We need a robot vacuum cleaner for a big electronics chain that sells it under its own name, about 20,000 a year. They reopen the price every year and compare us with two other suppliers. It's a mid-priced product: cost matters a lot, but returns would hurt us more. It has to map the home and clean at night with the lights off, notice stairs before it drives over them, and notice when it wedges itself under low furniture. Owners must get hair out of the underside without tools.

It must pass between chair legs 400 mm apart and under furniture 110 mm off the floor, and weigh no more than 3.5 kg. It should drive at 0.25 m/s or more, cross 18 mm door sills, pull 3,000 Pa and hold 0.35 litre of dust. The label will say 48 W, and we promise an hour's cleaning per charge. Stay at 14.4 V like the rest of our range; the pack has to pass IEC 62133-2. The dock exists already. It gives 24 V, 1 A through two sprung contacts that press up from below, 122 mm ahead of the robot's centre and 85 mm apart. Docking can be off by 7 mm fore and aft and 9 mm sideways. A water tank with a mop plate will later take the dust bin's place. The plate has two ears, 5 mm thick, that start 54 mm behind the centre and 118 mm out to each side. We'll cut their catches to suit your robot.

We have moulding presses, a tool room and assembly lines. Around us are the usual suppliers: machining, die casting, sheet metal, turned and headed parts, springs, rubber, printing, plating, circuit boards, motors, packs and sensors.

---

**1. What the brief asks of the machine**

The hard cases are the sill, the height and the dust volume, because all three want the same millimetres. I design for 3.1 kg, or 30 N. The worst case for the wheel drive is a tyre climbing the edge of an 18 mm sill with half the robot's weight on it.

**2. Seeing in the dark within 110 mm**

A camera would sit flush with the lid but needs light. A laser scanner works at night but must look all round above the body. I put the lid at 80 mm and the scanner in the middle, under a cap that ends at 100 mm. The cap stands on three thin posts. It can slide back 0.9 mm onto a microswitch, so the robot notices furniture that clears the lid but not the cap.

**3. Where the dust, air and battery go**

The bin fills the rear and slides out backwards; the later tank uses the same bay. Under its screen it holds about 0.42 litre: roughly 150 cm² by 3.1 cm, less 0.05 litre for the rising rear floor. A fan inside the bin would take about 0.08 litre (62 mm across, 26 mm high), which leaves no margin on the target. So the fan lies under the scanner. One duct leads to it from the bin's lid, another from it to slots in the left flank. Foam gaskets seal both bin mouths as the bin slides home. The battery lies across the front, ahead of the drive axle, opposite the bin.

**4. Crossing the sill**

The belly is 10 mm above the floor. With fixed wheels, a robot resting on an 18 mm sill would hang its tyres about 8 mm in the air. Raising the belly to 18 mm would cost the bin about 0.12 litre and miss the dust target. So each wheel sits on a trailing arm 50 mm long that swings down 30 degrees, which lets the tyre drop 25 mm.

A spring pulls each arm down with 13 N at 33 mm above the pivot. That gives 13 × 33 / 50 = 8.6 N at the tyre with the arm up. At full drop the arm presses a switch, which also tells the controller that the robot has been lifted.

At the nose, the bumper's underside slopes from 18 up to 20 mm. Behind it a 40 degree keel lifts the caster onto the sill.

**5. Wheel drive**

- Tyres are 68 mm across. Three spur stages (10:42, 10:42, 11:36) give 57.7:1. At 4,900 rpm the motor turns the wheel at 85 rpm, or 0.30 m/s.
- Climbing an 18 mm edge needs 15.2 N × 30 mm = 0.46 N m per wheel. The drive gives 0.60 N m at its current limit.
- The last pinion then carries 0.60 / 0.0144 = 42 N on 4.8 mm of face at module 0.8. With a form factor of 0.3 that is about 36 MPa, close to what damp nylon bears, so the driver limits the current. Fatigue at working heat has still to be worked out; if it governs, the face must be wider.
- The motor lies on the arm's pivot axis, so its lead hardly moves.
- The gearcase is the arm itself, in glass-filled nylon. A 6 mm steel axle runs in two sintered bushes.

**6. Main brush and its drive**

The roller's axis is only 17 mm above the floor. Its motor stage is 35.7 mm away. A gear pair at 26:12 over that distance needs a wheel of 24 mm radius, which would reach below the floor. A 2 mm pitch toothed belt does the same with a pulley 16 mm across. With a 10:42 gear stage before it the ratio is 9.1:1, for 1,100 rpm and 0.15 N m at the limit.

The roller carries two rubber blades and two bristle strips, all twisted. Its guard opens with two thumb catches. Two steel wires across the mouth sag to 4 mm above the floor and keep cords and carpet edges out.

**7. Edges, walls and stairs**

The bumper covers the front half, moves 4 mm and swings about a nose at its front. Two sprung levers interrupt light barriers, so a hit on one flank trips the nearer one. Three infrared sensors look down. The front one is 35 mm ahead of the trailing caster's contact with the floor, which leaves 0.12 s to stop at 0.30 m/s. Three infrared eyes behind a dark window find obstacles and the dock. A distance sensor on the right follows walls. Two side brushes sweep 48 mm past the bumper strip. Each hub clips onto its drive's square shaft with two spring fingers, 3 mm wide, 1.3 mm thick and 4.9 mm long, whose barbs reach 0.25 mm into a groove. Bending a finger that far takes about 4.5 N, so on 45 degree flanks the pair lets go at a pull of about 15 N.

**8. Power and leads**

Fan, roller, wheels, side brushes and logic peak at 2.3 + 2.1 + 1.3 + 0.8 + 0.4 = 6.9 A. That sets an 8 A fuse and an 8.5 A battery connector. One main board lies across the front, above the battery, with keyed sockets round its edges. Leads to the shell and bumper have loops, so both can be plugged in before they are fitted. Two nickel-plated brass pads, 18 by 23 mm and 85 mm apart, meet the dock.

**9. Bought parts**

Motors, fan with driver, scanner, battery pack with its own protection, navigation module, sensors, switches, speaker, connectors, grommets, pleated filter, belt, ball bearing, bushes, pins, bristles and screws.

**10. How the pieces are made**

- Chassis, wheel housings, roller housing, bumper strip and turret guard: moulded PC-ABS, for toughness. Posts, ribs and wells are part of the chassis, with drafted walls and cored bosses.
- Shell, lid, bumper, ducts and roller core: moulded ABS. The bumper's cap and the duct covers are separate, because each closes a hollow that no simple core could leave; they are welded on.
- Bin, windows and buttons: moulded polycarbonate, clear, dark or translucent.
- Gears, pulleys, bumper levers and caster: acetal or nylon, for low friction and wear.
- Tyres and side-brush spiders: moulded TPE. Roller blades and scraper lip: pressed nitrile rubber.
- Wheel axles and caster stem: cold headed. Charging pads: stamped. Guard wires: bent. Gaskets: die-cut.

**11. Assembly and service**

1. Fit charging pads, cliff sensors, caster, bumper levers and light barriers to the chassis.
2. Lay in the finished wheel arms, screw down their housings, and add switches and springs.
3. Add side drives, roller gearbox and housing, fan, ducts and speaker.
4. Fit main board, eyes and scanner; plug in the leads. Slide in the bin.
5. Plug in the shell and fix it with eight screws from below.
6. Plug in the bumper and fix its strip with ten screws. Drop in buttons and rings, and snap on the lid.
7. Fit battery, hatch, roller, guard and side brushes.

The owner pulls out the bin and roller, pulls off the side brushes and unsnaps the caster roller, by hand. The battery is behind two screws. To reach the board, a workshop takes off the bumper, then the shell.

**12. Check against the brief**

- Width 400 mm: met, 354 mm over the bumper strip, soft bristles aside.
- Height 110 mm: met, 100 mm.
- Mass 3.5 kg: not shown yet; 3.1 kg is what I design for, and the pieces have to be added up.
- Speed 0.25 m/s: met, 0.30 m/s.
- Sill 18 mm: to be tested. Torque and drop are enough; the tyre's grip on a sharp edge is the doubt. Met squarely, it takes a friction of 30 / 16 = 1.9, and rubber gives about 1. Unless the 1.3 mm treads hook on, they must be coarser, or the robot must cross at a slant, so that one tyre pushes while the other climbs. Pan heads on the strip's screws would hang 0.9 mm below its 18 mm underside and could catch, so these screws are countersunk and end 0.1 mm inside it.
- 3,000 Pa: to be tested, and a weak spot. At 17,000 rpm the 48 mm fan wheel's tip would run at 43 m/s, and air density times speed squared would be only 2,200 Pa. So the drive is rated at 26,000 rpm: 65 m/s gives 5,100 Pa, and with some 40% of that lost in so small a wheel, just over 3,000 Pa is left. That is hardly a margin, so I order the fan by pressure.
- Dust 0.35 litre: met, about 0.42 litre.
- 48 W at 14.4 V: missed at the parts' ratings. Fan 28, roller 10.1, wheels 7.2, side brushes 2.4, scanner and navigation 3.5 make 51 W, not the 3.3 A × 14.4 V I reckon with. The fan must reach its 3,000 Pa on 24 W, or the buyer agree to another label. At 51 W a charge lasts 59 minutes, or 75 with the fan throttled.
- One hour: missed at full suction, at the latest as the pack ages. There 14.4 V × 3.5 Ah / 48 W gives 63 minutes at best, and under an hour once a twentieth of the charge is lost. Cells of 2.6 Ah would give 47 minutes, and even at a mean draw of 37 W would leave nothing for ageing. So the pack has 3.5 Ah cells of the same size, which cost more and take longer to charge. The controller throttles the fan to about 17 W, which gives up the 3,000 Pa, and keeps full suction for carpet, which the roller motor's current shows. Whether the promised hour may be run like that is an open question to the buyer. At a mean of 37 W the charge lasts 82 minutes, to be tested on mixed floors.
- Dock: met; from the contacts the pads reach 8.5 mm fore and aft (error 7) and 10.7 mm sideways (error 9).
- Mop plate: met; its recesses are 5.5 mm deep and start 53 mm back and 117 mm out, with a hook in each.
- Hair without tools: met at roller, caster and side brushes. With a screw each, the side brushes would need a tool, so they clip on and pull off by hand, and the side drives are ordered with a groove in their square shafts; whether the clip holds on carpet has to be tested. The drive wheels don't come off, so hair there has to be picked out. If fingers can't reach it, the pressed-on hubs need a fixing that opens by hand.
- Night mapping, stairs and low furniture: to be tested with the firmware. The floor sensors and the turret's switch guard forward travel only, so the robot may reverse only over floor it has just crossed.
- IEC 62133-2: to be tested; the pack supplier must certify it.
- Cost: not costed. The 49 injection-moulded designs are a heavy tooling bill at 20,000 a year. Moulds, bought parts and assembly must be priced before tools are ordered.
- Returns: not shown; drives, belt and clips need an endurance run.

design.py (build123d, millimetres) builds the pieces and their assembly, and ends with product, the parts list, where each made piece names the folder of its shop programs. Its other words: bodies: what moves as one, the first standing still; joins: how the copies of a body hold; joints: a tree, each at 0 in the pose drawn; after: joints that move first; stops: copies that meet at the end of a range; couples: gears, screws, belts and cables; followers: pushed along until they touch; rolls: how it runs on the floor; springs: their two ends; cables: drawn only; order: each copy with the way it comes from, and how far; show: about six seconds of the product at work; along: threaded on before the wire is fixed; limbs: a latch, tab or flap that bends as part of its piece; yearly: how many are made in a year; spec: the ratings, loads, sizes and flows of such a product; turn: leaves its place by turning; drives: what moves each axis. Part 1 of 4:

FILE: design.py
"""Robot vacuum cleaner with a laser scanner, with its dry bin in place of the mop tank. x is forward, y to its left, z up; the origin is on the floor under the turret."""

import math

from build123d import *


SIDES = (1, -1)  # left, right
DRAFT, PIN_DRAFT, BOSS_DRAFT = 0.6, 0.7, 1
WALL, PLATE = 2.2, 3  # of walls, and of floor and deck
PILOT, CLEAR, BOSS_D = 2.3, 3.2, 6  # for 2.9 mm thread-forming screws
SMALL_PILOT, SMALL_CLEAR, SMALL_BOSS_D = 1.75, 2.4, 4.6  # for 2.2 mm ones
LEAD_IN = 0.4

# Body
RIM_R, SEAM_R = 174.2, 173.4
BELLY, FOOT, SEAM, DECK, TOP = 10, 20.5, 64, 77.5, 80
FLOOR, DECK_UNDER = BELLY + PLATE, DECK - PLATE
TRAY_R, LEDGE_R, LEDGE_TOP = 159.6, 166.6, FOOT + 2
LIP_R, LIP_UNDER = 161, 74.3
SHELL_END = [(-9, 159), (-16, 178)]  # the line on which the rear shell ends
TOWERS = [(127.6, 62.5), (127.6, -62.5), (8.5, 153), (8.5, -153), (37, 74), (21.5, -71), (-96, 127), (-96, -127)]
TOWER_TOP, RIB_TOP = 29, 17.5
FRONT_WALLS = [(7, 21), (42, 60), (79.5, 91.7)]  # arcs on which the wall behind the bumper stands high
GROOVE_Z, GROOVE_W = [29 + 6 * k for k in range(5)], 2
GROOVE_ARC, VENT_ARC = (98.7, 132), (116, 127.5)
SPEAKER_ANGLE, SPEAKER_R, SPEAKER_Z, SPEAKER_D = 106, 158, 44, 28
MOP_X, MOP_Y, MOP_Z = -53, 117, 15.5  # recesses for the mop plate

# Lid, buttons and turret
LID_R, LID_FLAT_R, TURRET_HOLE_R = 158.8, 156.5, 42.5
CLIPS = [(142, 30, 0), (142, -30, 0), (-142, 30, 180), (-142, -30, 180), (62, 132, 90), (-62, 132, 90), (62, -132, 270), (-62, -132, 270)]
CLIP_Z = 70
POWER_X, POWER_D, HOME_X, HOME_D = 122, 28, 89, 21.4
BUTTONS = [(POWER_X, POWER_D), (HOME_X, HOME_D)]
RING_W, BUTTON_TRAVEL, BUTTON_FLANGE = 1.7, 0.25, 74.9  # the flange floats 0.4 under its ring, so no key is held pressed
KEY_BOARD_X, KEY_BOARD_Z, KEY_BOARD_L, KEY_BOARD_W = 105, 65.4, 66, 36
KEY_SCREWS = [(-28, 13), (-28, -13), (28, 14), (28, -14)]
CAP_R, CAP_UNDER, HEIGHT, DISC_D, DISC_T = 36.5, 90, 100, 67, 0.6
POST_ANGLES, GUARD_EAR_R, GUARD_FLANGE = (0, 120, 240), 47.5, 70.7
GUARD_RING_R, GUARD_EAR_T, TURRET_TRAVEL, HEAD_TOP = 41.5, 2.5, 0.9, 95  # the guard slides back on its ears and trips a switch
TURRET_SWITCH, PLUNGER_OUT, PLUNGER_AT = 72.3, 6, 2  # top of the switch; its plunger from the line and the middle of its holes

# Bumper
BUMPER_FOOT, BUMPER_IN_R, BUMPER_TRAVEL = 20.3, 170.8, 4
BUMPER_END = [(-3.3, 159), (-7.4, 178)]
WINDOW_Z, WINDOW_H, WINDOW_W, FRONT_FLANGE, SIDE_FLANGE = 45, 30, 282, 2.6, 1.3
OVAL_X, OVAL_W, OVAL_R = 41.2, 24, 11
STRIP_UNDER, STRIP_TOP, STRIP_IN_R, STRIP_R = 18, 28.3, 163.6, 177
STRIP_ANGLES = [s * a for a in (10.7, 28, 47.5, 67, 85.3) for s in SIDES]
STRIP_SCREW_R, STRIP_SEAT = 169.3, 18.1  # the flat of the countersunk heads lies 0.1 inside the strip's underside
SILL, STRIP_BEVEL_R = 20, 172.6  # the strip's underside slopes up to the highest sill, so that it rides over it
HOOK_ANGLE, HOOK_R, HOOK_T = 75.5, 162.8, 3.2  # two hooks on the strip stop the bumper at both ends of its travel
BUMPER_SWAY, BUMPER_LIFT = 3, 0.7  # its room at the flanks and upwards
GUIDE_X, GUIDE_D = 165.5, 3  # a nose on the strip slides and turns in a slot of the chassis
SIDE_STOP = math.radians(STRIP_ANGLES[6])  # from this angle back, the chassis's ledge stands out to meet the bumper's flanks
BUMPER_SWING = round(math.degrees((BUMPER_SWAY - BUMPER_TRAVEL / 2 * math.cos(SIDE_STOP)) / (GUIDE_X * math.sin(SIDE_STOP))), 2)
LEVER, LEVER_Z, LEVER_T, LEVER_ANGLE = (141, 48.5), 24, 3, 37.5
LEVER_EYE, LEVER_ANCHOR, BARRIER, BARRIER_Z, BARRIER_PITCH = -20, (114.5, 80), (107.5, 45.9), 20, 15  # the beam lies a third of the way along the flag's stroke

# Underside
CASTER_X, SOCKET_D, CUP_D, CASTER_D, CASTER_W, TRAIL = 123, 44.6, 41, 23, 20, 7
ROOF = 33.2  # inside of the battery well and the caster socket
ROOF_TOP, STEM_TOP = ROOF + WALL, 44.2
CASTER_AXLE_D, CASTER_AXLE_L = 4, 30
JAW_Y, JAW_T, JAW_BARB, JAW_Z = (13.4, 15.2), 1, 0.2, (9.9, 11.3)  # the spring jaws at the ends of the caster's axle, with the heights of throat and tip
SWIVEL_BUSH, SWIVEL_FLANGE = (4.04, 7, 12), (9, 1)
CUP_TOP, STEM_FOOT = ROOF - SWIVEL_FLANGE[1], 25.2
LABEL_X, LABEL_Y = (-1, 43.5), 48.7
PAD, PAD_L, PAD_W, PAD_T, PAD_SEAT, PAD_LEG_W = (122.5, 42.5), 18, 23, 0.4, 9, 6
HATCH_X, HATCH_Y, HATCH_TAB, HATCH_SCREW = (56.5, 100), 70, (108.5, 33), (103.3, 25.7)
WELL_X, WELL_Y, TONGUE_Y = (58.8, 97), 68, 45
CLIFF_R, CLIFF_ANGLES, CLIFF_LIFT, CLIFF_EAR = 151, (0, 62.5, -62.5), 3, (14, 19)
SKID_X, SKID_Z, SKID_ANGLE, SKID_Y = 146.5, 6, 40, (25.4, 15.4)  # the ramp that lifts the nose and the caster onto a sill
BRUSH, BRUSH_HUB_D, BRUSH_REACH, BRUSH_ARM_Z, DOME_R = (94, 104), 27, 85, 5.4, 28
BRUSH_TURN = {1: -18, -1: 14}
SIDE_DRIVE_TURN, SIDE_DRIVE_Z, SIDE_MOTOR_AT = 223, 20, 19
SIDE_DRIVE_LUGS = [(10, 20), (10, -20), (37, 0)]

# Wheels. The arm's own x runs from the pivot to the axle, its z outboard.
AXLE_X, TYRE_D, TYRE_W, TRACK, TREADS, HUB_D, KEY_H = -11, 68, 17, 234, 32, 62, 0.8
FINE, COARSE, SHIFT, BACKLASH = 0.6, 0.8, 0.35, 0.05  # gears
PINION, CLUSTER, LAST_PINION, OUTPUT = 10, 42, 11, 36
PIN_SEAT = 2.02  # a 2 mm gear pin is shut in between two blind seats
STAGE = FINE * (PINION + CLUSTER) / 2
ARM_L = 2 * STAGE + COARSE * (LAST_PINION + OUTPUT) / 2
WHEEL_RATIO = (CLUSTER / PINION) ** 2 * OUTPUT / LAST_PINION
PIVOT_Z, DROP = 30, 30
ARM_TILT = math.asin((TYRE_D / 2 - PIVOT_Z) / ARM_L)
PIVOT_X = AXLE_X + ARM_L * math.cos(ARM_TILT)
ARM_Y, CASE_FLOOR, CASE_TOP, COVER_TOP = 127.3, 1.8, 14.9, 16.7
CASE_R = (14.8, 17.1)
CASE_SCREWS = [(46, 19.3), (46, -19.3), (-10.8, 0)]
NOSE, JOURNAL_D, TRUNNION_D, MOTOR_SCREW = -10.3, 27.8, 8, 8.5
HORN, HORN_R, HORN_ROOT = (-4.3, 33.3), 4, (7, 10)
BAY_Y = (107.5, 127, 146.3)  # wheel bay: inner side, step, outer side
BAY_X = (-46.5, -29.5, 54.7)  # behind the tyre, behind the arm, ahead of the motor
HOOD, HOOD_TOP = 55.7, 57.7
HOUSING_SCREWS, HOUSING_DOWELS, DOWEL_D = [(62.2, 114), (-54, 112), (-37, 136)], [(61.5, 122), (-37, 143.5)], 3
SPRING_Y, SPRING_ANCHOR, SPRING_POST = 133.8, (-27, 62.8), 3.7  # each post ends so far past the spring's axis, under a washer-head screw
SWITCH_Y, SWITCH_PITCH, SWITCH_T = 144, 6.5, 5.8
SWITCH_HINGE, SWITCH_LEVER, SWITCH_SWING = (-5.4, 5.3), 11.5, 20  # it trips with the lever's tip 5.3 to 8.3 from the line of its holes

# Roller. Its own z, and the gearbox's, points to the robot's right.
ROLLER_X, ROLLER_Z, CORE_D, CORE_BORE, CORE_ENDS, TWIST = -41, 17, 22, 16.4, (-76.5, 78.5), 100
CHANNEL_R, FLANK, BLADE_FOOT, STRIP_FOOT, STRIP_TURN, FLUTES = 9.9, 8.5, 10, 7, -46, (-90, -128)  # floor of the core's channels; their angles
TUNNEL_R, COAMING, THROAT_Y, THROAT_TOP, HOUSING_WALL = 19.5, 19, 30, 40, 2.4
GUARD_X, GUARD_Y, GUARD_Z = (-76, -14), (-85.5, 93.3), (8.5, 10.5)
MOUTH_X, MOUTH_Y = (-58.5, -20), (-82, 79)
WIRE_Y, WIRE_X, WIRE_TOPS, WIRE_D, WIRE_BEND, WIRE_NOTCH = (-27, 24.3), (-61.5, -16.3), (10.4, 15.4), 1.2, 2, 4.4
WIRE_Z, WIRE_SAG = 7, 2.4  # bent like a sledge's runner, so that the bin's floor meets the ground before the wires do
WIRE_PATH = [(WIRE_X[0], WIRE_TOPS[0]), (WIRE_X[0], WIRE_Z), (ROLLER_X, WIRE_Z - WIRE_SAG), (WIRE_X[1], WIRE_Z), (WIRE_X[1], WIRE_TOPS[1])]
CATCH_W, CATCH_ROOT, CATCH_TOP, CATCH_TAB = 22, -69.3, 25, (7, 9.6)
CATCH_Y, GUARD_SCREW_X, GUARD_SCREW_Y = 47, -68, (-69.5, -24.5, 21.5, 66.5)
TUFT_PITCH = 5.7
ROLLER_HOUSING_SCREWS = [(-6, -34), (-62, 100.5), (-25, 100.5), (-69, -92)]
GEARBOX_Y, GEARBOX_TOP, GEARBOX_LUGS, GEARBOX_LUG_Z = -86, 13.5, (-58, 21), 25
PULLEY_BEARING, BEARING_Z, ROLLER_PLAY = (12, 18, 4), 1, 0.2  # 6701-2RS
BELT_PITCH, BELT_W, BELT_TEETH, SMALL_PULLEY, LARGE_PULLEY, BELT_C, BELT_ANGLE = 2, 6, 55, 12, 26, 35.72, 36  # GT2
BELT_LAND, BELT_BACK = 0.254, 0.376
ROLLER_MOTOR_ANGLE = -20
ROLLER_RATIO = CLUSTER / PINION * LARGE_PULLEY / SMALL_PULLEY

# Bin
BIN_SIDE = [(-80.4, 109), (-113.4, 111.5), (-128.5, 134.5)]
BIN_R, BIN_RIM, BIN_TOP, BIN_LEDGE, RAIL_Y = 173.6, 50, 66, 43.5, 102
RAMP_X, RAMP_R, RAMP_SLOPE = 32, 153, 0.2
NOTCH_X, NOTCH_Y, LATCH_X, LATCH_Y, LATCH_TRAVEL = -149, 29, -161, 19, 3.5
INLET_Z, OUTLET_Z, OUTLET_Y = (24, 39), (57.5, 64), 44
FILTER_X, FILTER_L, FILTER_W, FILTER_Z, FILTER_GAP = -110.4, 110, 50, 49, 2
HINGE_OUT, KNUCKLE_D, KNUCKLE_Y = 2.8, 5.2, (50, 53, 59, 62)  # the lid's hinges
BIN_HINGE = (BIN_SIDE[0][0] + HINGE_OUT, BIN_RIM)
BARB_Z, BARB_W, CLASP_W, CLASP_T, CLASP_FOOT = 37, 10, 20, 1.5, (-156, 29)  # the lid's thumb clasp
RIM_GASKET, BIN_GATE = (1.15, 4.15, 2), (-115, 0)  # the gasket's edges from the bin's outline, and its thickness
LATCH_FRONT, THUMB_Z, BIN_OUT, CLASP_SWING = NOTCH_X - 0.6, 73.5, 200, 5.5
LATCH_HOOK, LATCH_RAIL = LATCH_FRONT - 7.3, -154.5  # the hook's holding face, and the rails that guide the latch
GATE_ROOM = 0.7  # a flute in the latch's well clears the stub of the latch's gate

# Air, lidar and boards
FAN, FAN_R, FAN_Z, FAN_LUG_Z = (20, 12), 31, (15, 41), 21
FAN_LUG_ANGLES, FAN_LUG_R, FAN_SOCKET_ANGLE, GROMMET = (55, 255, 315), 37.5, 33, 1.5
SNOUT_X, SNOUT_Y, SNOUT_Z = (-9, 11), 55.5, (20, 40)
DUCT_WALL, DUCT_UNDER, INLET_RIM, EXHAUST_RIM, MOUTH_FACE = 2.2, 43, 56.5, 62, -78.9
INLET_LUGS, EXHAUST_LUGS = [(-46, 47), (-46, -42), (61, 12)], [(-30, 72), (-50, 72)]
EXHAUST_ANGLE, EXHAUST_R, EXHAUST_W, EXHAUST_FLOOR = 120, 164, 28, 27
LIDAR_Z, LIDAR_MOTOR, LIDAR_PULLEYS, LIDAR_BELT_Z = 60, (0, -52), (27, 4), 66.5
LIDAR_FRONT, LIDAR_REAR = [(61, 30), (61, -30)], [(-30, 46), (-30, -46)]
BOARD_T, MAIN_Z = 1.6, 47
MAIN_EDGE = [(66, 78), (112, 78), (120, 52), (137, 38)]
MAIN_SCREWS = [(x, s * y) for x, y in ((71, 62), (94, 62), (128, 12)) for s in SIDES]
NAVIGATOR, NAVIGATOR_SIZE = (81.4, 18.5), (28, 22, 3.2)
PACK_PADS, PACK_PITCH, PACK_PLUG, PACK_PLUG_SIZE = (70.5, -47), 4.8, (73, -32.2, ROOF - 1.6), (10, 24.5, 9.6)
EYE_R, EYE_ANGLES, EYE_Z, EYE_X, EYE_W, EYE_SCREW, EYE_PEG = 148.5, (0, 34, -34), 42, (-7.5, 17.2), 31, -4.2, (-3.5, -11.5)
EMITTER_X, EMITTER_Y, HOOD_WALL, HOOD_LUG = 1.6, 11.6, 1.2, 1.5


def polar(r, angle, about=(0, 0)):
    return about[0] + r * math.cos(math.radians(angle)), about[1] + r * math.sin(math.radians(angle))


def outline(*corners):
    """A face through corners (x, y); a third number rounds that corner."""
    face = Face(Wire.make_polygon([(c[0], c[1], 0) for c in corners]))
    for x, y, radius in (c for c in corners if len(c) > 2 and c[2]):
        face = face.fillet_2d(radius, [min(face.vertices(), key=lambda v: math.dist((v.X, v.Y), (x, y)))])
    return face if face.normal_at().Z > 0 else -face


def mirrored(*half):
    """A face that is symmetric about the x axis, from its corners at +y."""
    return outline(*half, *[(c[0], -c[1], *c[2:]) for c in half[::-1]])


def rect(x0, x1, y0, y1, r=0):
    return outline((x0, y0, r), (x1, y0, r), (x1, y1, r), (x0, y1, r))


def disc(x, y, d):
    return Face(Wire.make_circle(d / 2, Plane((x, y, 0))))


def link(a, ra, b, rb):
    """The face that a belt round two circles encloses."""
    way = math.degrees(math.atan2(b[1] - a[1], b[0] - a[0]))
    off = math.degrees(math.acos((ra - rb) / math.dist(a, b)))
    p = [polar(ra, way + off, a), polar(ra, way + 180, a), polar(ra, way - off, a), polar(rb, way - off, b), polar(rb, way, b), polar(rb, way + off, b)]
    return Face(Wire([Edge.make_three_point_arc(*p[:3]), Edge.make_line(p[2], p[3]), Edge.make_three_point_arc(*p[3:]), Edge.make_line(p[5], p[0])]))


def band(r0, r1, a0, a1):
    """A piece of a ring about the origin."""
    arcs = [Edge.make_three_point_arc(polar(r, a0), polar(r, (a0 + a1) / 2), polar(r, a1)) for r in (r0, r1)]
    return Face(Wire([arcs[0], Edge.make_line(polar(r0, a1), polar(r1, a1)), arcs[1], Edge.make_line(polar(r1, a0), polar(r0, a0))]))


def merged(*faces):
    return faces[0].fuse(*faces[1:]).clean().faces()[0]


def inset(face, by):
    return Face(face.outer_wire().offset_2d(-by, kind=Kind.INTERSECTION))


def pad(face, z0, z1, draft=DRAFT):
    """The face at z0, extruded to z1 and narrowing on the way (widening, if draft is negative)."""
    solid = Solid.extrude(Pos(0, 0, z0) * face.faces()[0], (0, 0, z1 - z0))
    if not draft:
        return solid
    return solid.draft([f for f in solid.faces() if abs(f.normal_at().Z) < 0.5], Plane((0, 0, z0), z_dir=(0, 0, z1 - z0)), draft)


def block(x0, x1, y0, y1, z0, z1):
    return pad(rect(x0, x1, y0, y1), z0, z1, 0)


def rod(at, d, z0, z1, draft=0):
    """A round pin or hole that is d across at z1, and wider by its draft at z0."""
    plane, length = Plane((*at, z0), z_dir=(0, 0, z1 - z0)), abs(z1 - z0)
    if draft:
        return Solid.make_cone(d / 2 + length * math.tan(math.radians(draft)), d / 2, length, plane)
    return Solid.make_cylinder(d / 2, length, plane)


def turned(*profile, arc=(0, 360)):
    """The profile (r, z), revolved about z."""
    return Solid.revolve(Rot(0, 0, arc[0]) * (Plane.XZ * outline(*profile)), arc[1] - arc[0], Axis.Z)


def across(face, y0, y1):
    """A face drawn in (x, z), extruded from y0 to y1."""
    return Solid.extrude(Plane.XZ.offset(-y0) * face.faces()[0], (0, y1 - y0, 0))


def along(face, x0, x1):
    """A face drawn in (y, z), extruded from x0 to x1."""
    return Solid.extrude(Plane.YZ.offset(x0) * face.faces()[0], (x1 - x0, 0, 0))


def both(*shapes):
    """Features on the left, and their mirror images on the right."""
    return [copy for shape in shapes for copy in (shape, shape.mirror(Plane.XZ))]


def sided(at, side):
    return at[0], side * at[1]


def placed(place, at):
    return tuple((place * Pos(*at)).position)[:2]


def cut(*shapes):
    add(list(shapes), mode=Mode.SUBTRACT)


def pilot_hole(at, d, mouth, floor):
    """A cored hole that is d across at its mouth and narrows towards its floor."""
    return rod(at, d - 2 * abs(mouth - floor) * math.tan(math.radians(PIN_DRAFT)), mouth, floor, PIN_DRAFT)


def seat(at, d, mouth, floor, draft=0):
    """A bore that is d across, with a lead-in at its mouth."""
    way = math.copysign(1, floor - mouth)
    taper = abs(floor - mouth) * math.tan(math.radians(draft))
    return Pos(*at) * turned((0, mouth), (d / 2 + taper + LEAD_IN * 0.7, mouth), (d / 2 + taper, mouth + way * LEAD_IN), (d / 2, floor), (0, floor))


def peg(at, d, root, tip):
    """A locating pin with a lead-in at its tip."""
    return Pos(*at) * turned((0, root), (d / 2, root), (d / 2, tip - math.copysign(LEAD_IN, tip - root)), (d / 2 - LEAD_IN, tip), (0, tip))


def bosses(places, z0, z1, depth, d=BOSS_D, pilot=PILOT):
    """Screw bosses from z0 to z1, with pilot holes from that end."""
    add([rod(at, d, z0, z1, BOSS_DRAFT) for at in places])
    cut(*[pilot_hole(at, pilot, z1, z1 - math.copysign(depth, z1 - z0)) for at in places])


def teeth(module, count, shift, turn):
    """An involute gear, 20 degrees; turn is the place of its first tooth, in pitches from +x."""
    pitch_r, pressure = module * count / 2, math.radians(20)
    base, root, tip = pitch_r * math.cos(pressure), pitch_r + module * (shift - 1.25), pitch_r + module * (shift + 0.9)
    thick = module * (math.pi / 2 + 2 * shift * math.tan(pressure)) - BACKLASH

    def half(r):
        roll = math.acos(min(base / r, 1))
        return math.degrees(thick / (2 * pitch_r) + math.tan(pressure) - pressure - math.tan(roll) + roll)

    start, edges = max(base, root), []
    flank = (start, 0.55 * start + 0.45 * tip, tip)
    for k in range(count):
        a = 360 * (k + turn) / count
        for way in (-1, 1):
            edges.append(Edge.make_three_point_arc(*[polar(r, a + way * half(r)) for r in flank]))
            if root < base:
                edges.append(Edge.make_line(polar(root, a + way * half(root)), polar(base, a + way * half(root))))
        edges.append(Edge.make_line(polar(tip, a - half(tip)), polar(tip, a + half(tip))))
        edges.append(Edge.make_line(polar(root, a + half(root)), polar(root, a + 360 / count - half(root))))
    return Face(Wire(edges))


def pulley_r(count):
    return count * BELT_PITCH / (2 * math.pi)


def pulley_face(count):
    """A GT2 pulley with a groove at +x."""
    r, edges = pulley_r(count) - BELT_LAND, []
    half = math.degrees(0.72 / r)
    for a in (360 * k / count for k in range(count)):
        edges.append(Edge.make_three_point_arc(polar(r, a - half), polar(r - 0.76, a), polar(r, a + half)))
        edges.append(Edge.make_three_point_arc(polar(r, a + half), polar(r, a + 180 / count), polar(r, a + 360 / count - half)))
    return Face(Wire(edges))


def swung(at, drop=0):
    """Where a point of the wheel arm lies in (x, z) when the wheel has dropped by that angle."""
    a = ARM_TILT - math.radians(drop)
    return PIVOT_X - at[0] * math.cos(a) + at[1] * math.sin(a), PIVOT_Z + at[0] * math.sin(a) + at[1] * math.cos(a)


def half_plan(end, far, back=0):
    """All that lies ahead of (far > 0) or behind the two slanted lines at which bumper or shell end."""
    return mirrored(*[(x + back, y) for x, y in end], (far, end[-1][1]))


def rim_crown():
    """The rolled rim from the seam up and inward, which shell and bumper share."""
    return [(SEAM_R - 0.3, SEAM), (SEAM_R - 0.6, TOP, 5.5), (166.3, TOP, 2), (LIP_R, 76)]


def bin_plan(by=0.0, notch=True):
    """The bin's outline at its rim, set in by so much."""
    plan = inset(mirrored(*BIN_SIDE, (-190, BIN_SIDE[-1][1])), by + 1e-3) & disc(0, 0, 2 * (BIN_R - by))
    if notch:
        plan = plan.faces()[0] - rect(-200, NOTCH_X + by, -NOTCH_Y - by, NOTCH_Y + by, 3 + by)
    return plan.faces()[0]


def bin_bay(grow=0.0):
    return inset(mirrored(*[(x + 1.1 if k == 0 else x + 0.4, y + 0.3) for k, (x, y) in enumerate(BIN_SIDE)], (-190, BIN_SIDE[-1][1] + 0.3)), -grow - 1e-3)


def wheel_bay(grow=0.0):
    (x0, x1, x2), (y0, y1, y2), g = BAY_X, BAY_Y, grow
    return outline((x0 - g, y0 - g, 1.5 + g), (x2 + g, y0 - g, 1.5 + g), (x2 + g, y2 + g, 1.5 + g), (x1 - g, y2 + g, 1.5 + g), (x1 - g, y1 + g), (x0 - g, y1 + g, 1.5 + g))


def pivot_seats():
    """The bores in which the left wheel arm turns, half in the chassis and half in the wheel housing."""
    return [across(disc(PIVOT_X, PIVOT_Z, JOURNAL_D + 0.3), BAY_Y[0] - 3, BAY_Y[0] + 1), across(disc(PIVOT_X, PIVOT_Z, TRUNNION_D + 0.25), BAY_Y[2] - 1, BAY_Y[2] + 3)]


def hatch_plan(grow=0.0):
    (x0, x1), (x2, y2), g = HATCH_X, HATCH_TAB, grow
    return mirrored((x0 - g, HATCH_Y + g, 2 + g), (x1 + g, HATCH_Y + g, 2 + g), (x1 + g, y2 + g), (x2 + g, y2 + g, 2 + g)) - disc(CASTER_X, 0, SOCKET_D + 4.6 - 2 * min(g, 0.3))


COUNTER = polar(BELT_C, BELT_ANGLE)  # in the gearbox, from the roller's axis
ROLLER_MOTOR = polar(STAGE, ROLLER_MOTOR_ANGLE, COUNTER)
ROLLER_MOTOR_SCREWS = [polar(8, ROLLER_MOTOR_ANGLE + a, ROLLER_MOTOR) for a in (90, -90)]
GEARBOX_SCREWS = [polar(12.9, 130), polar(16.8, 95, COUNTER), polar(14.8, 35, ROLLER_MOTOR)]
LEVER_TIP = polar(BUMPER_IN_R - 2, LEVER_ANGLE)


def gearbox_plan(grow=0.0):
    return merged(link((0, 0), 9.6 + grow, COUNTER, 6.5 + grow), link(COUNTER, 13.6 + grow, ROLLER_MOTOR, 11.4 + grow))


def side_drive_place(side):
    return Pos(*sided(BRUSH, side)) * Rot(0, 0, side * SIDE_DRIVE_TURN)


def flank_body():
    return turned((0, BELLY), (156, BELLY), (172.6, 15, 1.5), (RIM_R, FOOT), (0, FOOT))


def pulley_pocket(grow=0.0):
    """The hollow in the floor in which the roller's gearbox lies."""
    axis = (ROLLER_X, ROLLER_Z)
    plan = link(axis, 11.7 + grow, polar(BELT_C, BELT_ANGLE, axis), 8.7 + grow)
    plan = plan & rect(-60, 0, 0, BELLY + 1) if grow else merged(plan, outline((ROLLER_X - 11.7, ROLLER_Z), (ROLLER_X - 12, 30), (-5, 30), (-5, 28)))
    return across(plan, -110, -80) & pad(rect(-70, 10, -104.8 - grow, GUARD_Y[0] - (0.4 if grow else -0.2)), 30, 0, 0.7)


def tongue_slots():
    return both(pad(rect(WELL_X[0] - 6, WELL_X[0] + 1.5, TONGUE_Y - 6, TONGUE_Y + 6), FLOOR, ROOF_TOP + 1, -DRAFT))


def plug_window(grow=0.0):
    """The opening in the battery well's roof, through which the pack's connector and the slack of its lead are stowed."""
    return rect(65 - grow, 93 + grow, -53 - grow, -19 + grow, 2)


def hook_plan(r0, r1, behind):
    """The place of the strip's left hook, between two radii and so far behind its face."""
    return Rot(0, 0, HOOK_ANGLE) * rect(r0, r1, 0, behind, 0.5)


def eye_place(angle):
    return Rot(0, 0, angle) * Pos(EYE_R, 0, EYE_Z)


def cliff_place(angle):
    """The front sensor stands higher, in the ramp; the ears of the others point forwards."""
    return Rot(0, 0, angle) * Pos(CLIFF_R, 0, 0 if angle else CLIFF_LIFT) * Rot(0, 0, 180 if angle > 0 else 0)


def on_skid(z, lift=0.0):
    """The point (x, z) of the ramp, or of a plane so much above it."""
    return SKID_X + (z - lift - SKID_Z) / math.tan(math.radians(SKID_ANGLE)), z


def make_chassis():
    (gx0, gx1), (gy0, gy1), (wx0, wx1) = GUARD_X, GUARD_Y, WELL_X
    caster, bay_front, screws = (CASTER_X, 0), BIN_SIDE[0][0] + 1.1, [sided(HATCH_SCREW, s) for s in SIDES]
    inside = turned((0, FLOOR - 1), (156, FLOOR - 1), (171, 16.2), (171, SEAM), (0, SEAM))
    with BuildPart() as chassis:
        # Tray: set back under the bumper, full width behind it
        add([turned((0, BELLY), (TRAY_R - 1.1, BELLY, 1.5), (TRAY_R, FOOT), (0, FOOT)) & block(-10, 180, -180, 180, 0, TOP), flank_body() & pad(half_plan(SHELL_END, -180), FOOT, BELLY - 1, 1)])
        cut(turned((0, FLOOR), (156, FLOOR), (TRAY_R - WALL, FOOT), (0, FOOT)), turned((0, FLOOR), (155, FLOOR), (169.9, 17.2), (170.1, FOOT), (0, FOOT)) & pad(half_plan(SHELL_END, -180, -WALL), FOOT, BELLY, 1))
        add(both(pad(band(170.1, 171.7, 96.5, 132), FOOT, FOOT + 3, 1)))
        # Ledge that catches the bumper strip, notched for the bumper's bosses, hooks and guide; its wider ends take side blows
        add(pad(merged(band(TRAY_R - WALL, LEDGE_R, -92, 92), *both(band(LEDGE_R - 1, BUMPER_IN_R - BUMPER_SWAY, STRIP_ANGLES[6], 92))), FOOT, LEDGE_TOP, 1))
        cut(*[pad(band(TRAY_R + 0.6, 170, a - 3.9, a + 3.9), FOOT - 1, LEDGE_TOP, 0) for a in STRIP_ANGLES], *both(pad(hook_plan(TRAY_R + 0.15, 170, HOOK_T + BUMPER_TRAVEL * math.sin(math.radians(HOOK_ANGLE))), FOOT - 1, LEDGE_TOP, 0)))
        cut(block(GUIDE_X - GUIDE_D / 2 - BUMPER_TRAVEL, 170, -GUIDE_D / 2 - 0.12, GUIDE_D / 2 + 0.12, FOOT - 1, LEDGE_TOP))
        # Front wall, open for the levers, the eyes and the wall sensor's lead
        add([pad(band(TRAY_R - WALL + 0.4, TRAY_R + 0.2, *arc), LEDGE_TOP, 29.5) for arc in ((-8, 8), (59, 75), (-75, -59))] + both(*[pad(band(TRAY_R - WALL + 0.15, TRAY_R + 0.5, *arc), LEDGE_TOP, 57.5) for arc in FRONT_WALLS]))
        # The nose slopes up, and a keel carries the slope on down to the caster
        add(across(outline((on_skid(FLOOR, 5)[0], FLOOR - 1), (TRAY_R, FLOOR - 1), (TRAY_R, FOOT), on_skid(FOOT, 5), on_skid(FLOOR, 5)), -70, 70) & rod((0, 0), 2 * TRAY_R - 2.6, BELLY, FOOT))
        add(cliff_place(0) * pad(rect(-4.6, 4.6, -12.6, 12.6, 1.5), FLOOR - CLIFF_LIFT, FLOOR + 2.8, 1))
        cut(across(outline((140, 0), (140, BELLY), (*on_skid(BELLY, 1), 12), on_skid(19, 1), (on_skid(19, 1)[0], 0)), -90, 90))
        keel = outline((CASTER_X, BELLY + 1), (CASTER_X, BELLY), (SKID_X - 5, SKID_Z), (SKID_X, SKID_Z, 2), on_skid(13), on_skid(16.8, 1.3), on_skid(16.8, 2), on_skid(BELLY + 1, 2))
        add(across(keel, -30, 30) & pad(mirrored((CASTER_X - 1, SKID_Y[0]), (TRAY_R, SKID_Y[1])), FOOT, 0, 1))
        cut(*both(rod((SKID_X - 0.9, SKID_Y[1] - 0.2), 4.3, FLOOR, SKID_Z + 3.2, BOSS_DRAFT)))
        # Holder of the loudspeaker
        r, w = SPEAKER_R, SPEAKER_D / 2 + 0.1
        holder = mirrored((r - 2.1, w + 2), (r + 7.1, w + 2), (r + 7.1, w - 2.5), (r + 4.9, w - 2.5), (r + 4.9, w - 0.2), (r + 0.2, w - 0.2))
        add([Rot(0, 0, SPEAKER_ANGLE) * shape & inside for shape in (pad(holder, FLOOR, SPEAKER_Z + 4), pad(rect(r - 1, r + 5, -1, 1), FLOOR, SPEAKER_Z - SPEAKER_D / 2))])
        # Bay of the bin, with a rail at each side; recesses and hooks for the mop plate
        add(pad(bin_bay(3), FLOOR - 1, BIN_TOP) & turned((0, FLOOR - 1), (156, FLOOR - 1), (171.4, 16.4), (170.8, BIN_TOP), (0, BIN_TOP)))
        recess = outline((MOP_X, MOP_Y), (-72, MOP_Y), (-76, MOP_Y - 3), (-135, MOP_Y - 3), (-135, 180), (MOP_X, 180))
        add(both(pad(inset(recess, -WALL), BELLY, MOP_Z + PLATE, 1) & inside))
        cut(*both(pad(recess, BELLY - 1, MOP_Z, 1)), pad(bin_bay(), FLOOR, BIN_TOP + 1, -DRAFT), pad(bin_bay() - [rect(-113, 0, s * RAIL_Y, s * 140) for s in SIDES], FLOOR, BELLY - 1, 1))
        add(both(pad(outline((MOP_X + 1, 129.5), (MOP_X + 1, 131.5), (MOP_X - 10, 131.5), (MOP_X - 10, 130.2), (MOP_X - 7, 127.5), (MOP_X - 6.5, 129.5)), MOP_Z, BELLY + 0.8, 1)))
        # Ribs on the floor
        ribs = [rect(gx1 + 1, wx0 - 1, y - 0.8, y + 0.8) for y in (TOWERS[5][1], -30, 34, TOWERS[4][1] - 8)] + [rect(46.2, 47.8, -106.5, 106.5)] + both(rect(wx1 + 1, 144.5, TOWERS[0][1] - 0.8, TOWERS[0][1] + 0.8))
        add([pad(rib, FLOOR - 1, RIB_TOP, 1) for rib in ribs])
        # Roller opening, with the coaming that the housing sits on and the bulge under its gearbox
        add([pad(rect(bay_front + 1, gx1 + 2.6, gy0 - 2.6, gy1 + 2.6, 3), FLOOR, COAMING), pulley_pocket(2)])
        cut(pad(rect(bay_front - 2, gx0 + 2, -64, 64), COAMING, BIN_TOP + 1, -DRAFT))
        add(pad(rect(bay_front + 0.1, gx0 - 0.5, -THROAT_Y + 0.3, THROAT_Y - 0.3), COAMING, INLET_Z[0] - 1, 1))
        cut(pad(rect(gx0 - 0.3, gx1 + 0.3, gy0 - 0.3, gy1 + 0.3, 2.3), BELLY - 0.1, COAMING, -DRAFT), pulley_pocket(), *both(pad(rect(gx1 - 1, gx1 + 4, CATCH_Y - 7.5, CATCH_Y + 7.5), FLOOR, COAMING + 1, -1)))
        cut(*both(pad(rect(bay_front - 2, gx0 + 2, CATCH_Y - CATCH_W / 2 - 1, CATCH_Y + CATCH_W / 2 + 1), FLOOR, COAMING + 1, -1)), pad(rect(*LABEL_X, -LABEL_Y, LABEL_Y, 3.5), BELLY, BELLY + 0.3, 0))
        # Wheel bays, with dowels for their housings
        add(both(*[shape for at in HOUSING_DOWELS for shape in (rod(at, 4, FLOOR, PIVOT_Z, DRAFT), peg(at, DOWEL_D, PIVOT_Z, PIVOT_Z + 2.6))]))
        add(both(pad(wheel_bay(2.5), FLOOR, PIVOT_Z), pad(rect(TOWERS[2][0] - 1.2, TOWERS[2][0] + 1.2, BAY_Y[2] + 1, 158), FLOOR, TOWER_TOP - 1)))
        opening = outline((-45, BAY_Y[0] + 0.3, 1.5), (30, BAY_Y[0] + 0.3, 2), (30, BAY_Y[1] - 0.3), (39, BAY_Y[1] - 0.3, 2), (39, BAY_Y[2] - 0.3, 2), (BAY_X[1] + 0.3, BAY_Y[2] - 0.3, 1.5), (BAY_X[1] + 0.3, BAY_Y[1] - 0.3), (-45, BAY_Y[1] - 0.3, 1.5))
        cut(*both(pad(wheel_bay(), PIVOT_Z, FLOOR), pad(opening, FLOOR, BELLY - 1, 1), *pivot_seats()))
        # Battery well and caster socket
        add([pad(hatch_plan(2.6), FLOOR, FLOOR + 1.8, 1), pad(rect(wx0 - 2.5, wx1 + 2.5, -WELL_Y - 2.5, WELL_Y + 2.5, 4), FLOOR, ROOF_TOP), rod(caster, SOCKET_D + 4, FLOOR, ROOF_TOP, 1), pad(rect(wx1 + 1, wx1 + 8, -12.5, 12.5), FLOOR, ROOF_TOP), rod(caster, 11, ROOF_TOP, STEM_TOP, 1), *[rod(at, 12.6, FLOOR, 16, 1) for at in screws]])
        cut(pad(hatch_plan(0.25), BELLY - 1, BELLY + 2, 0), pad(rect(wx0, wx1, -WELL_Y, WELL_Y, 2), BELLY, ROOF), pad(disc(*caster, SOCKET_D), SKID_Z - 0.1, ROOF, 1), seat(caster, SWIVEL_BUSH[1] - 0.05, ROOF, STEM_TOP), *[rod(at, 9.4, BELLY, 14) for at in screws])
        cut(pad(plug_window(), ROOF, ROOF_TOP, 0), *tongue_slots(), *both(block(HATCH_X[0] - 0.25, wx0 + 1, TONGUE_Y - 6, TONGUE_Y + 6, BELLY + 1, FLOOR)))
        add([pad(rect(wx0 + 4, wx1 - 4, y - 0.7, y + 0.7), ROOF, ROOF - 1.5, 1) for y in (-55, -17, 17, 55)] + [rod(at, BOSS_D, 16, 24, BOSS_DRAFT) for at in screws])
        # Pedestals of the charging pads, domes of the side brushes, pockets of the cliff sensors
        domes = (Pos(*BRUSH) * turned((0, 8), (22, 8, 12), (DOME_R, BELLY), (0, BELLY))) & turned((0, 7), (155, 7), (157, BELLY), (0, BELLY))
        add(both(pad(rect(PAD[0] - 12, PAD[0] + 12, PAD[1] - 14.5, PAD[1] + 14.5, 2), BELLY, PAD_SEAT, 20), domes, rod(BRUSH, 33.6, FLOOR, 14.7, 1) & rod((0, 0), 316, FLOOR, 15)))
        add([Rot(0, 0, a) * pad(rect(CLIFF_R - 4.6, CLIFF_R + 6.6, -12.6, 12.6, 1.5), FLOOR, FLOOR + 2.8, 1) for a in CLIFF_ANGLES[1:]])
        cut(*both(rod(BRUSH, 29.6, 7, 12.5, 1), rod(BRUSH, 11.4, 12, 15), Pos(*BRUSH) * turned((17, FLOOR), (17.2, 11), (22, 11), (DOME_R, FLOOR), arc=(105, 330))), *[pilot_hole(at, PILOT, 14, 22.7) for at in screws])
        cut(*both(*[block(PAD[0] - PAD_LEG_W / 2 - 0.15, PAD[0] + PAD_LEG_W / 2 + 0.15, y - 0.52, y + 0.52, PAD_SEAT, FLOOR) for y in (PAD[1] + s * (PAD_W / 2 - 0.5) for s in SIDES)]))
        cut(*[cliff_place(a) * shape for a in CLIFF_ANGLES for shape in (block(-3.1, 3.1, -11.1, 11.1, FLOOR, FLOOR + 2.9), pad(link((0, -7.4), 2.75, (0, 7.4), 2.75), FLOOR, 2, -1))])
        # Towers for the shell's screws; bosses and posts for what it carries
        large = [(sided(at, s), FLOOR, PIVOT_Z, 17) for at in HOUSING_SCREWS for s in SIDES] + [(placed(side_drive_place(s), at), FLOOR - 2.5, SIDE_DRIVE_Z, 8.2) for at in SIDE_DRIVE_LUGS for s in SIDES]
        large += [(at, FLOOR, COAMING, 7.6) for at in ROLLER_HOUSING_SCREWS] + [((x, GEARBOX_Y - 4.5), FLOOR, GEARBOX_LUG_Z, 12) for x in GEARBOX_LUGS]
        large += [(at, ROOF_TOP, MAIN_Z, 11.5) for at in MAIN_SCREWS] + [(at, ROOF_TOP, LIDAR_Z, 19) for at in LIDAR_FRONT] + [(INLET_LUGS[2], ROOF_TOP, INLET_RIM - 2, 19)]
        small = [(polar(EYE_R + EYE_SCREW, a), FLOOR if a else ROOF_TOP, EYE_Z, 14 if a else 7) for a in EYE_ANGLES] + [((BARRIER[0], s * BARRIER[1] + t * BARRIER_PITCH / 2), FLOOR, BARRIER_Z, 6.5) for s in SIDES for t in SIDES]
        small += [(placed(cliff_place(a), (0, CLIFF_EAR[0])), FLOOR - (2.5 if a else 0), CLIFF_EAR[1] + (0 if a else CLIFF_LIFT), 5.8) for a in CLIFF_ANGLES]
        # The fan's screws clamp on spigots, round which its grommets stay soft; a peg clocks each eye
        lugs, pegs = [polar(FAN_LUG_R, a, FAN) for a in FAN_LUG_ANGLES], [placed(eye_place(a), EYE_PEG) for a in EYE_ANGLES]
        add([rod(at, 9, FLOOR, FAN_LUG_Z - GROMMET, BOSS_DRAFT) for at in lugs] + [shape for at in pegs for shape in (rod(at, 3.4, FLOOR - 2.5, EYE_Z, BOSS_DRAFT), peg(at, SMALL_CLEAR - 0.15, EYE_Z, EYE_Z + BOARD_T + HOOD_LUG + LEAD_IN))])
        # Each bumper lever has a rest, so that the other one can push the bumper back to the middle
        add(both(pad(rect(TOWERS[0][0] - 0.9, TOWERS[0][0] + 0.9, LEVER[1] + 2.85, TOWERS[0][1] - 4), FLOOR, LEVER_Z + LEVER_T)))
        posts = [(*boss, BOSS_D, PILOT) for boss in large] + [(*boss, SMALL_BOSS_D - 0.4, SMALL_PILOT) for boss in small] + [(at, FAN_LUG_Z - GROMMET, FAN_LUG_Z + 2 * GROMMET, 10.2, 5.8, PILOT) for at in lugs]
        add([rod(at, 9.6, FLOOR if at[0] > MOP_X else MOP_Z + 1, TOWER_TOP, BOSS_DRAFT) for at in TOWERS] + [rod(at, d, z0, z1, BOSS_DRAFT) for at, z0, z1, depth, d, pilot in posts]
            + both(rod(LEVER, 6, FLOOR, LEVER_Z, BOSS_DRAFT), rod(LEVER, 4.6, LEVER_Z, LEVER_Z + LEVER_T + 0.2), rod(LEVER_ANCHOR, 2.9, FLOOR, LEVER_Z + 9, BOSS_DRAFT)) + [pad(rect(-6, 8, 79, 80.6), FLOOR, SNOUT_Z[0] - DUCT_WALL, 1)])
        cut(*[shape for at in TOWERS for shape in (rod(at, 6.3, BELLY - 1, TOWER_TOP - 2, BOSS_DRAFT), rod(at, CLEAR, TOWER_TOP - 2, TOWER_TOP))], *[pilot_hole(at, pilot, z1, z1 - depth) for at, z0, z1, depth, d, pilot in posts], *both(pilot_hole(LEVER, SMALL_PILOT, LEVER_Z + LEVER_T + 0.2, FLOOR + 2)))
    return chassis.part

def shell_room():
    """The hollow under the rear half of the shell."""
    return turned((0, FOOT - 1), (RIM_R - WALL, FOOT - 1), (SEAM_R - WALL, SEAM), (170.4, TOP - 2.6, 3.2), (166.6, TOP - 2.6), (162, DECK_UNDER - 1), (158, DECK_UNDER - 1), (157, DECK_UNDER), (0, DECK_UNDER))


def flank_slots(arc, y0):
    x0, x1 = (polar(RIM_R, a)[0] for a in arc)
    return [across(rect(x1, x0, z - GROOVE_W / 2, z + GROOVE_W / 2, 0.9), y0, 180) for z in GROOVE_Z]


def shell_skin():
    return turned((0, FOOT), (RIM_R, FOOT), (SEAM_R, SEAM), *rim_crown(), (159.6, 76), (159.4, DECK), (0, DECK)) & pad(half_plan(SHELL_END, -180), FOOT, TOP + 1)


def shell_middle():
    return turned((0, FOOT - 1), (157, FOOT - 1), (156.3, DECK_UNDER), (0, DECK_UNDER))


def ear_pockets():
    """The three pockets under the deck in which the turret guard stands, as solid bodies."""
    return [Rot(0, 0, a) * pad(rect(GUARD_RING_R - 3, GUARD_EAR_R + 8.3, -8.6, 8.6, 2), DECK, GUARD_FLANGE - 2.4, 1) for a in POST_ANGLES]


TURRET_SWITCH_X = -GUARD_RING_R - PLUNGER_OUT
TURRET_SWITCH_HOLES = [(TURRET_SWITCH_X, s * SWITCH_PITCH / 2 + PLUNGER_AT) for s in SIDES]


def make_shell():
    with BuildPart() as shell:
        # Rear skirt and rim, closed towards the bumper
        add(shell_skin())
        cut(shell_room() & pad(half_plan(SHELL_END, -180, -2), FOOT - 1, TOP), shell_middle())
        cut(pad(bin_bay(0.6) & rect(-200, -118, -150, 150), FOOT - 1, BIN_TOP + 0.5))
        # Room for the thumb over the bin's latch
        cut(along(outline((-LATCH_Y - 2, BIN_TOP), (LATCH_Y + 2, BIN_TOP), (LATCH_Y, THUMB_Z, 3), (-LATCH_Y, THUMB_Z, 3)), -200, -165))
        # Deck, and the ledge that the bumper's lip slides on, with its stop
        stop_r = LIP_R - BUMPER_TRAVEL
        add([rod((0, 0), 312.4, DECK_UNDER, DECK), turned((155.5, LIP_UNDER), (stop_r, LIP_UNDER), (stop_r, 76.5), (155.5, 76.5), arc=(-20, 20))])
        add(turned((154, DECK_UNDER + 1), (156.2, DECK_UNDER + 1), (156.2, LIP_UNDER), (165.3, LIP_UNDER), (165.3, LIP_UNDER - WALL), (156.2, LIP_UNDER - WALL), (156, 58), (154.3, 58), arc=(-91, 91)) & pad(rect(0, 180, -180, 180), DECK, 57))
        # Grooves, vents and speaker holes
        skin = turned((RIM_R - 0.9, FOOT), (180, FOOT), (180, SEAM), (SEAM_R - 0.9, SEAM))
        cut(*both(*[slot & skin for slot in flank_slots(GROOVE_ARC, 120)]))
        cut(*both(*flank_slots(VENT_ARC, 130)))
        cut(*[across(disc(polar(RIM_R, SPEAKER_ANGLE + 1.5 * k)[0], SPEAKER_Z + dz, 1.8), 160, 180) for k in (-1.5, -0.5, 0.5, 1.5) for dz in (-6, 0, 6)])
        # Ribbed ceiling of the bin's bay, with the rib that the latch hooks on
        ribs = [pad(rect(x - 0.7, x + 0.7, -y, y), DECK_UNDER, BIN_TOP + 0.4) for x, y in ((-84, 106), (-108, 106), (-130, 84))]
        ribs += both(*[pad(rect(x, -84, y - 0.7, y + 0.7), DECK_UNDER, BIN_TOP + 0.4) for x, y in ((-148, 44), (-130, 75), (-108, 105.3))], pad(rect(-130, -84, 14.3, 15.7), DECK_UNDER, BIN_TOP + 0.4))
        # Ribs under the deck
        ribs += [turned((59.2, DECK_UNDER), (60.8, DECK_UNDER), (60.7, DECK_UNDER - 3.5), (59.3, DECK_UNDER - 3.5))] + [Rot(0, 0, s * a) * pad(rect(60, 155, -0.8, 0.8), DECK_UNDER, DECK_UNDER - 3.5, 1) for a in (20, 38, 56, 74, 109) for s in SIDES]
        add([*ribs, pad(rect(LATCH_HOOK - 2.4, LATCH_HOOK - 0.05, -16, 16), DECK_UNDER + 0.5, BIN_TOP + 0.5)])
        # Posts down to the chassis, cored from above
        bosses(TOWERS, DECK_UNDER, TOWER_TOP, 10)
        cut(*[rod(at, 3.2, DECK, TOWER_TOP + 11.5, BOSS_DRAFT) for at in TOWERS])
        # Turret opening. The guard stands in three pockets, and four props on the scanner's screws take a load on it down to the chassis
        ears = [polar(GUARD_EAR_R, a) for a in POST_ANGLES]
        add([*ear_pockets(), *[rod(at, 4, DECK_UNDER, LIDAR_Z + 4.6, BOSS_DRAFT) for at in LIDAR_FRONT + LIDAR_REAR]])
        cut(rod((0, 0), 2 * TURRET_HOLE_R, DECK, GUARD_FLANGE, BOSS_DRAFT), *[Rot(0, 0, a) * pad(rect(30, GUARD_EAR_R + 6.1, -6.4, 6.4, 1.5), DECK, GUARD_FLANGE, 1) for a in POST_ANGLES])
        add([rod(at, SMALL_BOSS_D, GUARD_FLANGE - 1, GUARD_FLANGE - 5.6, BOSS_DRAFT) for at in ears])
        bosses(ears, GUARD_FLANGE, GUARD_FLANGE + GUARD_EAR_T + 0.2, 7.1, SMALL_BOSS_D - 0.1, SMALL_PILOT)
        bosses(TURRET_SWITCH_HOLES[:1], DECK_UNDER, TURRET_SWITCH, 4.7, SMALL_BOSS_D, 1.6)
        add([rod(TURRET_SWITCH_HOLES[1], 3.6, DECK_UNDER, TURRET_SWITCH), peg(TURRET_SWITCH_HOLES[1], 2, TURRET_SWITCH, TURRET_SWITCH - 3)])
        # Button seats, bosses and the catches of the lid's clips
        bosses([(KEY_BOARD_X + x, y) for x, y in KEY_SCREWS], DECK_UNDER, KEY_BOARD_Z + BOARD_T, 8, SMALL_BOSS_D, SMALL_PILOT)
        cut(*[shape for x, d in BUTTONS for shape in (rod((x, 0), d + 2.8, DECK - 1, DECK), rod((x, 0), d - 0.6, DECK_UNDER, DECK))])
        add([Pos(x, y) * Rot(0, 0, a) * pad(rect(0.05, 1.85, -5, 5), DECK_UNDER, CLIP_Z) for x, y, a in CLIPS])
        cut(*[Pos(x, y) * Rot(0, 0, a) * block(-2.4, 0.05, -4.3, 4.3, DECK_UNDER, DECK) for x, y, a in CLIPS])
    return shell.part


def make_lid():
    with BuildPart() as lid:
        add(turned((TURRET_HOLE_R, DECK), (LID_R, DECK), (LID_R, DECK + 0.9), (LID_FLAT_R, TOP), (TURRET_HOLE_R + 0.4, TOP), (TURRET_HOLE_R, TOP - 0.4)))
        cut(*[rod((x, 0), d + 0.2, DECK, TOP) for x, d in BUTTONS])
        clip = across(outline((-1.4, DECK), (0, DECK), (0, CLIP_Z - 0.05), (0.65, CLIP_Z - 0.05), (0.65, CLIP_Z - 0.6), (-0.3, CLIP_Z - 2.7), (-1.2, CLIP_Z - 2.7)), -4, 4) & pad(rect(-3, 3, -4, 4), DECK, CLIP_Z - 3, 1)
        add([Pos(x, y) * Rot(0, 0, a) * clip for x, y, a in CLIPS])
    return lid.part


def trim_ring(d):
    r = d / 2
    with BuildPart() as ring:
        add(turned((r - RING_W + 0.05, DECK - 1), (r + 1.2, DECK - 1), (r + 1.2, DECK), (r, DECK), (r, TOP + 0.2, 0.5), (r - RING_W + 0.6, TOP + 0.2), (r - RING_W, TOP - 0.5)))
    return ring.part


def make_power_ring():
    return trim_ring(POWER_D)


def make_home_ring():
    return trim_ring(HOME_D)


def button(d):
    r, foot = d / 2 - RING_W - 0.2, KEY_BOARD_Z + BOARD_T + 5
    with BuildPart() as cap:
        add(turned((0, TOP - 0.1), (r - 0.05, TOP - 0.1, 0.5), (r, BUTTON_FLANGE + 1.2), (r + 1.2, BUTTON_FLANGE + 1.2), (r + 1.2, BUTTON_FLANGE), (r - 1.3, BUTTON_FLANGE), (r - 1.4, TOP - 1.7), (1.5, TOP - 1.7), (1.4, foot), (0, foot)))
    return cap.part


def make_power_button():
    return button(POWER_D)


def make_home_button():
    return button(HOME_D)


def turret_skin():
    """The cone on which cap and posts lie."""
    return turned((0, GUARD_FLANGE - 1), (CAP_R + 0.7, GUARD_FLANGE - 1), (CAP_R + 0.35, TOP - 0.5), (CAP_R, CAP_UNDER), (0, CAP_UNDER))


def make_turret_guard():
    ring_r = GUARD_RING_R
    with BuildPart() as guard:
        add(turned((0, HEIGHT - DISC_T), (DISC_D / 2 + 0.1, HEIGHT - DISC_T), (DISC_D / 2 + 0.1, HEIGHT), (CAP_R - 0.2, HEIGHT, 2.4), (CAP_R, CAP_UNDER), (CAP_R + 0.35, TOP - 0.5), (ring_r - 0.1, TOP - 0.5, 0.6), (ring_r, GUARD_FLANGE), (ring_r - 1.9, GUARD_FLANGE), (ring_r - 2, TOP - 2.5), (CAP_R - 2.2, TOP - 2.5), (CAP_R - 2.5, HEIGHT - 2.4, 1), (0, HEIGHT - 2.4)))
        # Three windows leave the posts standing; a rib inside each ties it into the cap and under the ring
        half = lambda z: 1.4 + (z - GUARD_FLANGE) * math.tan(math.radians(BOSS_DRAFT))
        post = lambda *right: along(outline(*right, *[(-y, z) for y, z in right[::-1]]), 30, 45)
        flared = post((half(69), 69), (half(CAP_UNDER - 1.2), CAP_UNDER - 1.2), (3, CAP_UNDER))
        rib = post((half(69), 69), (half(HEIGHT), HEIGHT)) & turned((33.7, GUARD_FLANGE + 1), (ring_r - 1, GUARD_FLANGE + 1), (ring_r - 1, TOP - 2), (CAP_R - 1, TOP - 2), (CAP_R - 1, HEIGHT - 2), (33.4, HEIGHT - 2))
        cut(turret_skin().cut(*[Rot(0, 0, a) * flared for a in POST_ANGLES]))
        add([Rot(0, 0, a) * rib for a in POST_ANGLES])
        # A slotted ear under each post, and the finger that presses the switch
        add([Rot(0, 0, a) * pad(link((ring_r + 3.5, 0), 4.9, (GUARD_EAR_R, 0), 4.7), GUARD_FLANGE, GUARD_FLANGE + GUARD_EAR_T, 0) for a in POST_ANGLES])
        add(pad(band(ring_r - 1.9, ring_r, 174, 186), GUARD_FLANGE, TURRET_SWITCH - 4.5, 0))
        cut(*[Pos(*polar(GUARD_EAR_R, a)) * pad(link((0.1, 0), SMALL_BOSS_D / 2 + 0.1, (TURRET_TRAVEL - 0.1, 0), SMALL_BOSS_D / 2 + 0.1), GUARD_FLANGE, GUARD_FLANGE + GUARD_EAR_T, 0) for a in POST_ANGLES])
    return guard.part


def make_turret_disc():
    with BuildPart() as plate:
        with BuildSketch():
            Circle(DISC_D / 2)
        extrude(amount=DISC_T)
    return plate.part


def bumper_wall(inner, outer):
    """A ring between two cones, which lie so far outside the inner and the outer face of the bumper."""
    return turned((BUMPER_IN_R + inner, BUMPER_FOOT), (RIM_R + outer, BUMPER_FOOT), (SEAM_R + outer, SEAM), (BUMPER_IN_R + 0.5 + inner, SEAM))


def front_opening(grow=0.0):
    """It narrows forwards, and has its true size where its ends meet the bumper's face."""
    g = grow + 140 * math.tan(math.radians(DRAFT))
    return Plane.YZ * pad(rect(-WINDOW_W / 2 - g, WINDOW_W / 2 + g, WINDOW_Z - WINDOW_H / 2 - g - 0.3, WINDOW_Z + WINDOW_H / 2 + g + 0.3, 2.5 + g - min(grow + 1.8, 0)), -40, 176)


def oval_opening(grow=0.0, draft=BOSS_DRAFT):
    return Plane.XZ * pad(rect(OVAL_X - OVAL_W / 2 - grow, OVAL_X + OVAL_W / 2 + grow, WINDOW_Z - WINDOW_H / 2 - grow, WINDOW_Z + WINDOW_H / 2 + grow, OVAL_R + grow), 159, 200, draft)


def make_bumper():
    with BuildPart() as bumper:
        add(bumper_wall(0, 0) & pad(half_plan(BUMPER_END, 180), BUMPER_FOOT, TOP))
        add(turned((RIM_R - 1, BUMPER_FOOT), (RIM_R, BUMPER_FOOT), (RIM_R, BUMPER_FOOT + 2.9), (RIM_R - 1, BUMPER_FOOT + 2.9), arc=(-2, 2)))  # land for the gate, under the strip
        cut(rod((0, 0), 2 * 172.1, SEAM - 2, SEAM), front_opening(), oval_opening(0, 0))
        bosses([polar(STRIP_SCREW_R, a) for a in STRIP_ANGLES], BUMPER_FOOT, BUMPER_FOOT + 7, 7, 5, SMALL_PILOT)
    return bumper.part


def make_bumper_cap():
    with BuildPart() as cap:
        add(turned(*rim_crown(), (LIP_R, LIP_UNDER), (162.6, LIP_UNDER), (166.6, TOP - WALL), (170.6, TOP - WALL, 3.4), (170.9, SEAM - 1.9), (172, SEAM - 1.9), (172, SEAM)) & pad(half_plan(BUMPER_END, 180), BUMPER_FOOT, TOP + 1))
    return cap.part


def window(opening, flange, thickness, flange_t):
    """A pane that fills the opening from inside, with a flange behind the bumper's wall."""
    back = turned((150, BUMPER_FOOT), (BUMPER_IN_R - 0.03, BUMPER_FOOT), (BUMPER_IN_R + 0.47, SEAM), (150, SEAM))
    with BuildPart() as pane:
        add([bumper_wall(-flange_t, -0.1) & opening(-0.15), bumper_wall(-flange_t, 0) & back & flange])
        cut(turned((150, BUMPER_FOOT), (RIM_R - thickness, BUMPER_FOOT), (SEAM_R - thickness, SEAM), (150, SEAM)) & opening(0.2 - thickness))
    return pane.part


def make_front_window():
    with BuildPart() as pane:
        add(window(front_opening, front_opening(1.8), 3, FRONT_FLANGE))
        add(bumper_wall(-FRONT_FLANGE, 0) & block(160, BUMPER_IN_R, -5, 5, 61, SEAM - 1.7))  # land for the gate
    return pane.part


def make_side_window():
    return window(oval_opening, oval_opening(1.4), 2, SIDE_FLANGE)


def strip_relief():
    return rod((0, 0), 2 * BUMPER_IN_R, FOOT - BUMPER_LIFT, BUMPER_FOOT)


def make_bumper_strip():
    with BuildPart() as strip:
        add(turned((STRIP_IN_R, STRIP_UNDER), (STRIP_BEVEL_R, STRIP_UNDER, 3), (STRIP_R, SILL), (STRIP_R, BUMPER_FOOT), (STRIP_IN_R, BUMPER_FOOT)) & pad(half_plan(BUMPER_END, 180), BUMPER_FOOT, STRIP_UNDER - 1))
        add(turned((RIM_R + 0.1, BUMPER_FOOT), (STRIP_R, BUMPER_FOOT), (STRIP_R - 0.1, STRIP_TOP - 2.3), (STRIP_R - 1.3, STRIP_TOP), (RIM_R + 0.2, STRIP_TOP)) & pad(half_plan(BUMPER_END, 180, 3), BUMPER_FOOT, STRIP_TOP + 1, 1))
        # Where it runs under the chassis's ledge it is sunk, between the seats of the bumper's bosses
        cut(strip_relief())
        add([rod(polar(STRIP_SCREW_R, a), 6, STRIP_UNDER + 1, BUMPER_FOOT) for a in STRIP_ANGLES])
        add(both(pad(hook_plan(HOOK_R, BUMPER_IN_R - 0.4, HOOK_T), STRIP_UNDER + 0.5, LEDGE_TOP + 0.1, 0)))
        add(pad(link((GUIDE_X, 0), GUIDE_D / 2, (BUMPER_IN_R - 1.7, 0), GUIDE_D / 2 - 0.2), STRIP_UNDER + 0.5, LEDGE_TOP + 0.1, 0))
        cut(*[shape for a in STRIP_ANGLES for shape in (rod(polar(STRIP_SCREW_R, a), SMALL_CLEAR, STRIP_UNDER, BUMPER_FOOT), rod(polar(STRIP_SCREW_R, a), SMALL_CLEAR, STRIP_UNDER, STRIP_SEAT + 1, 45))])
    return strip.part
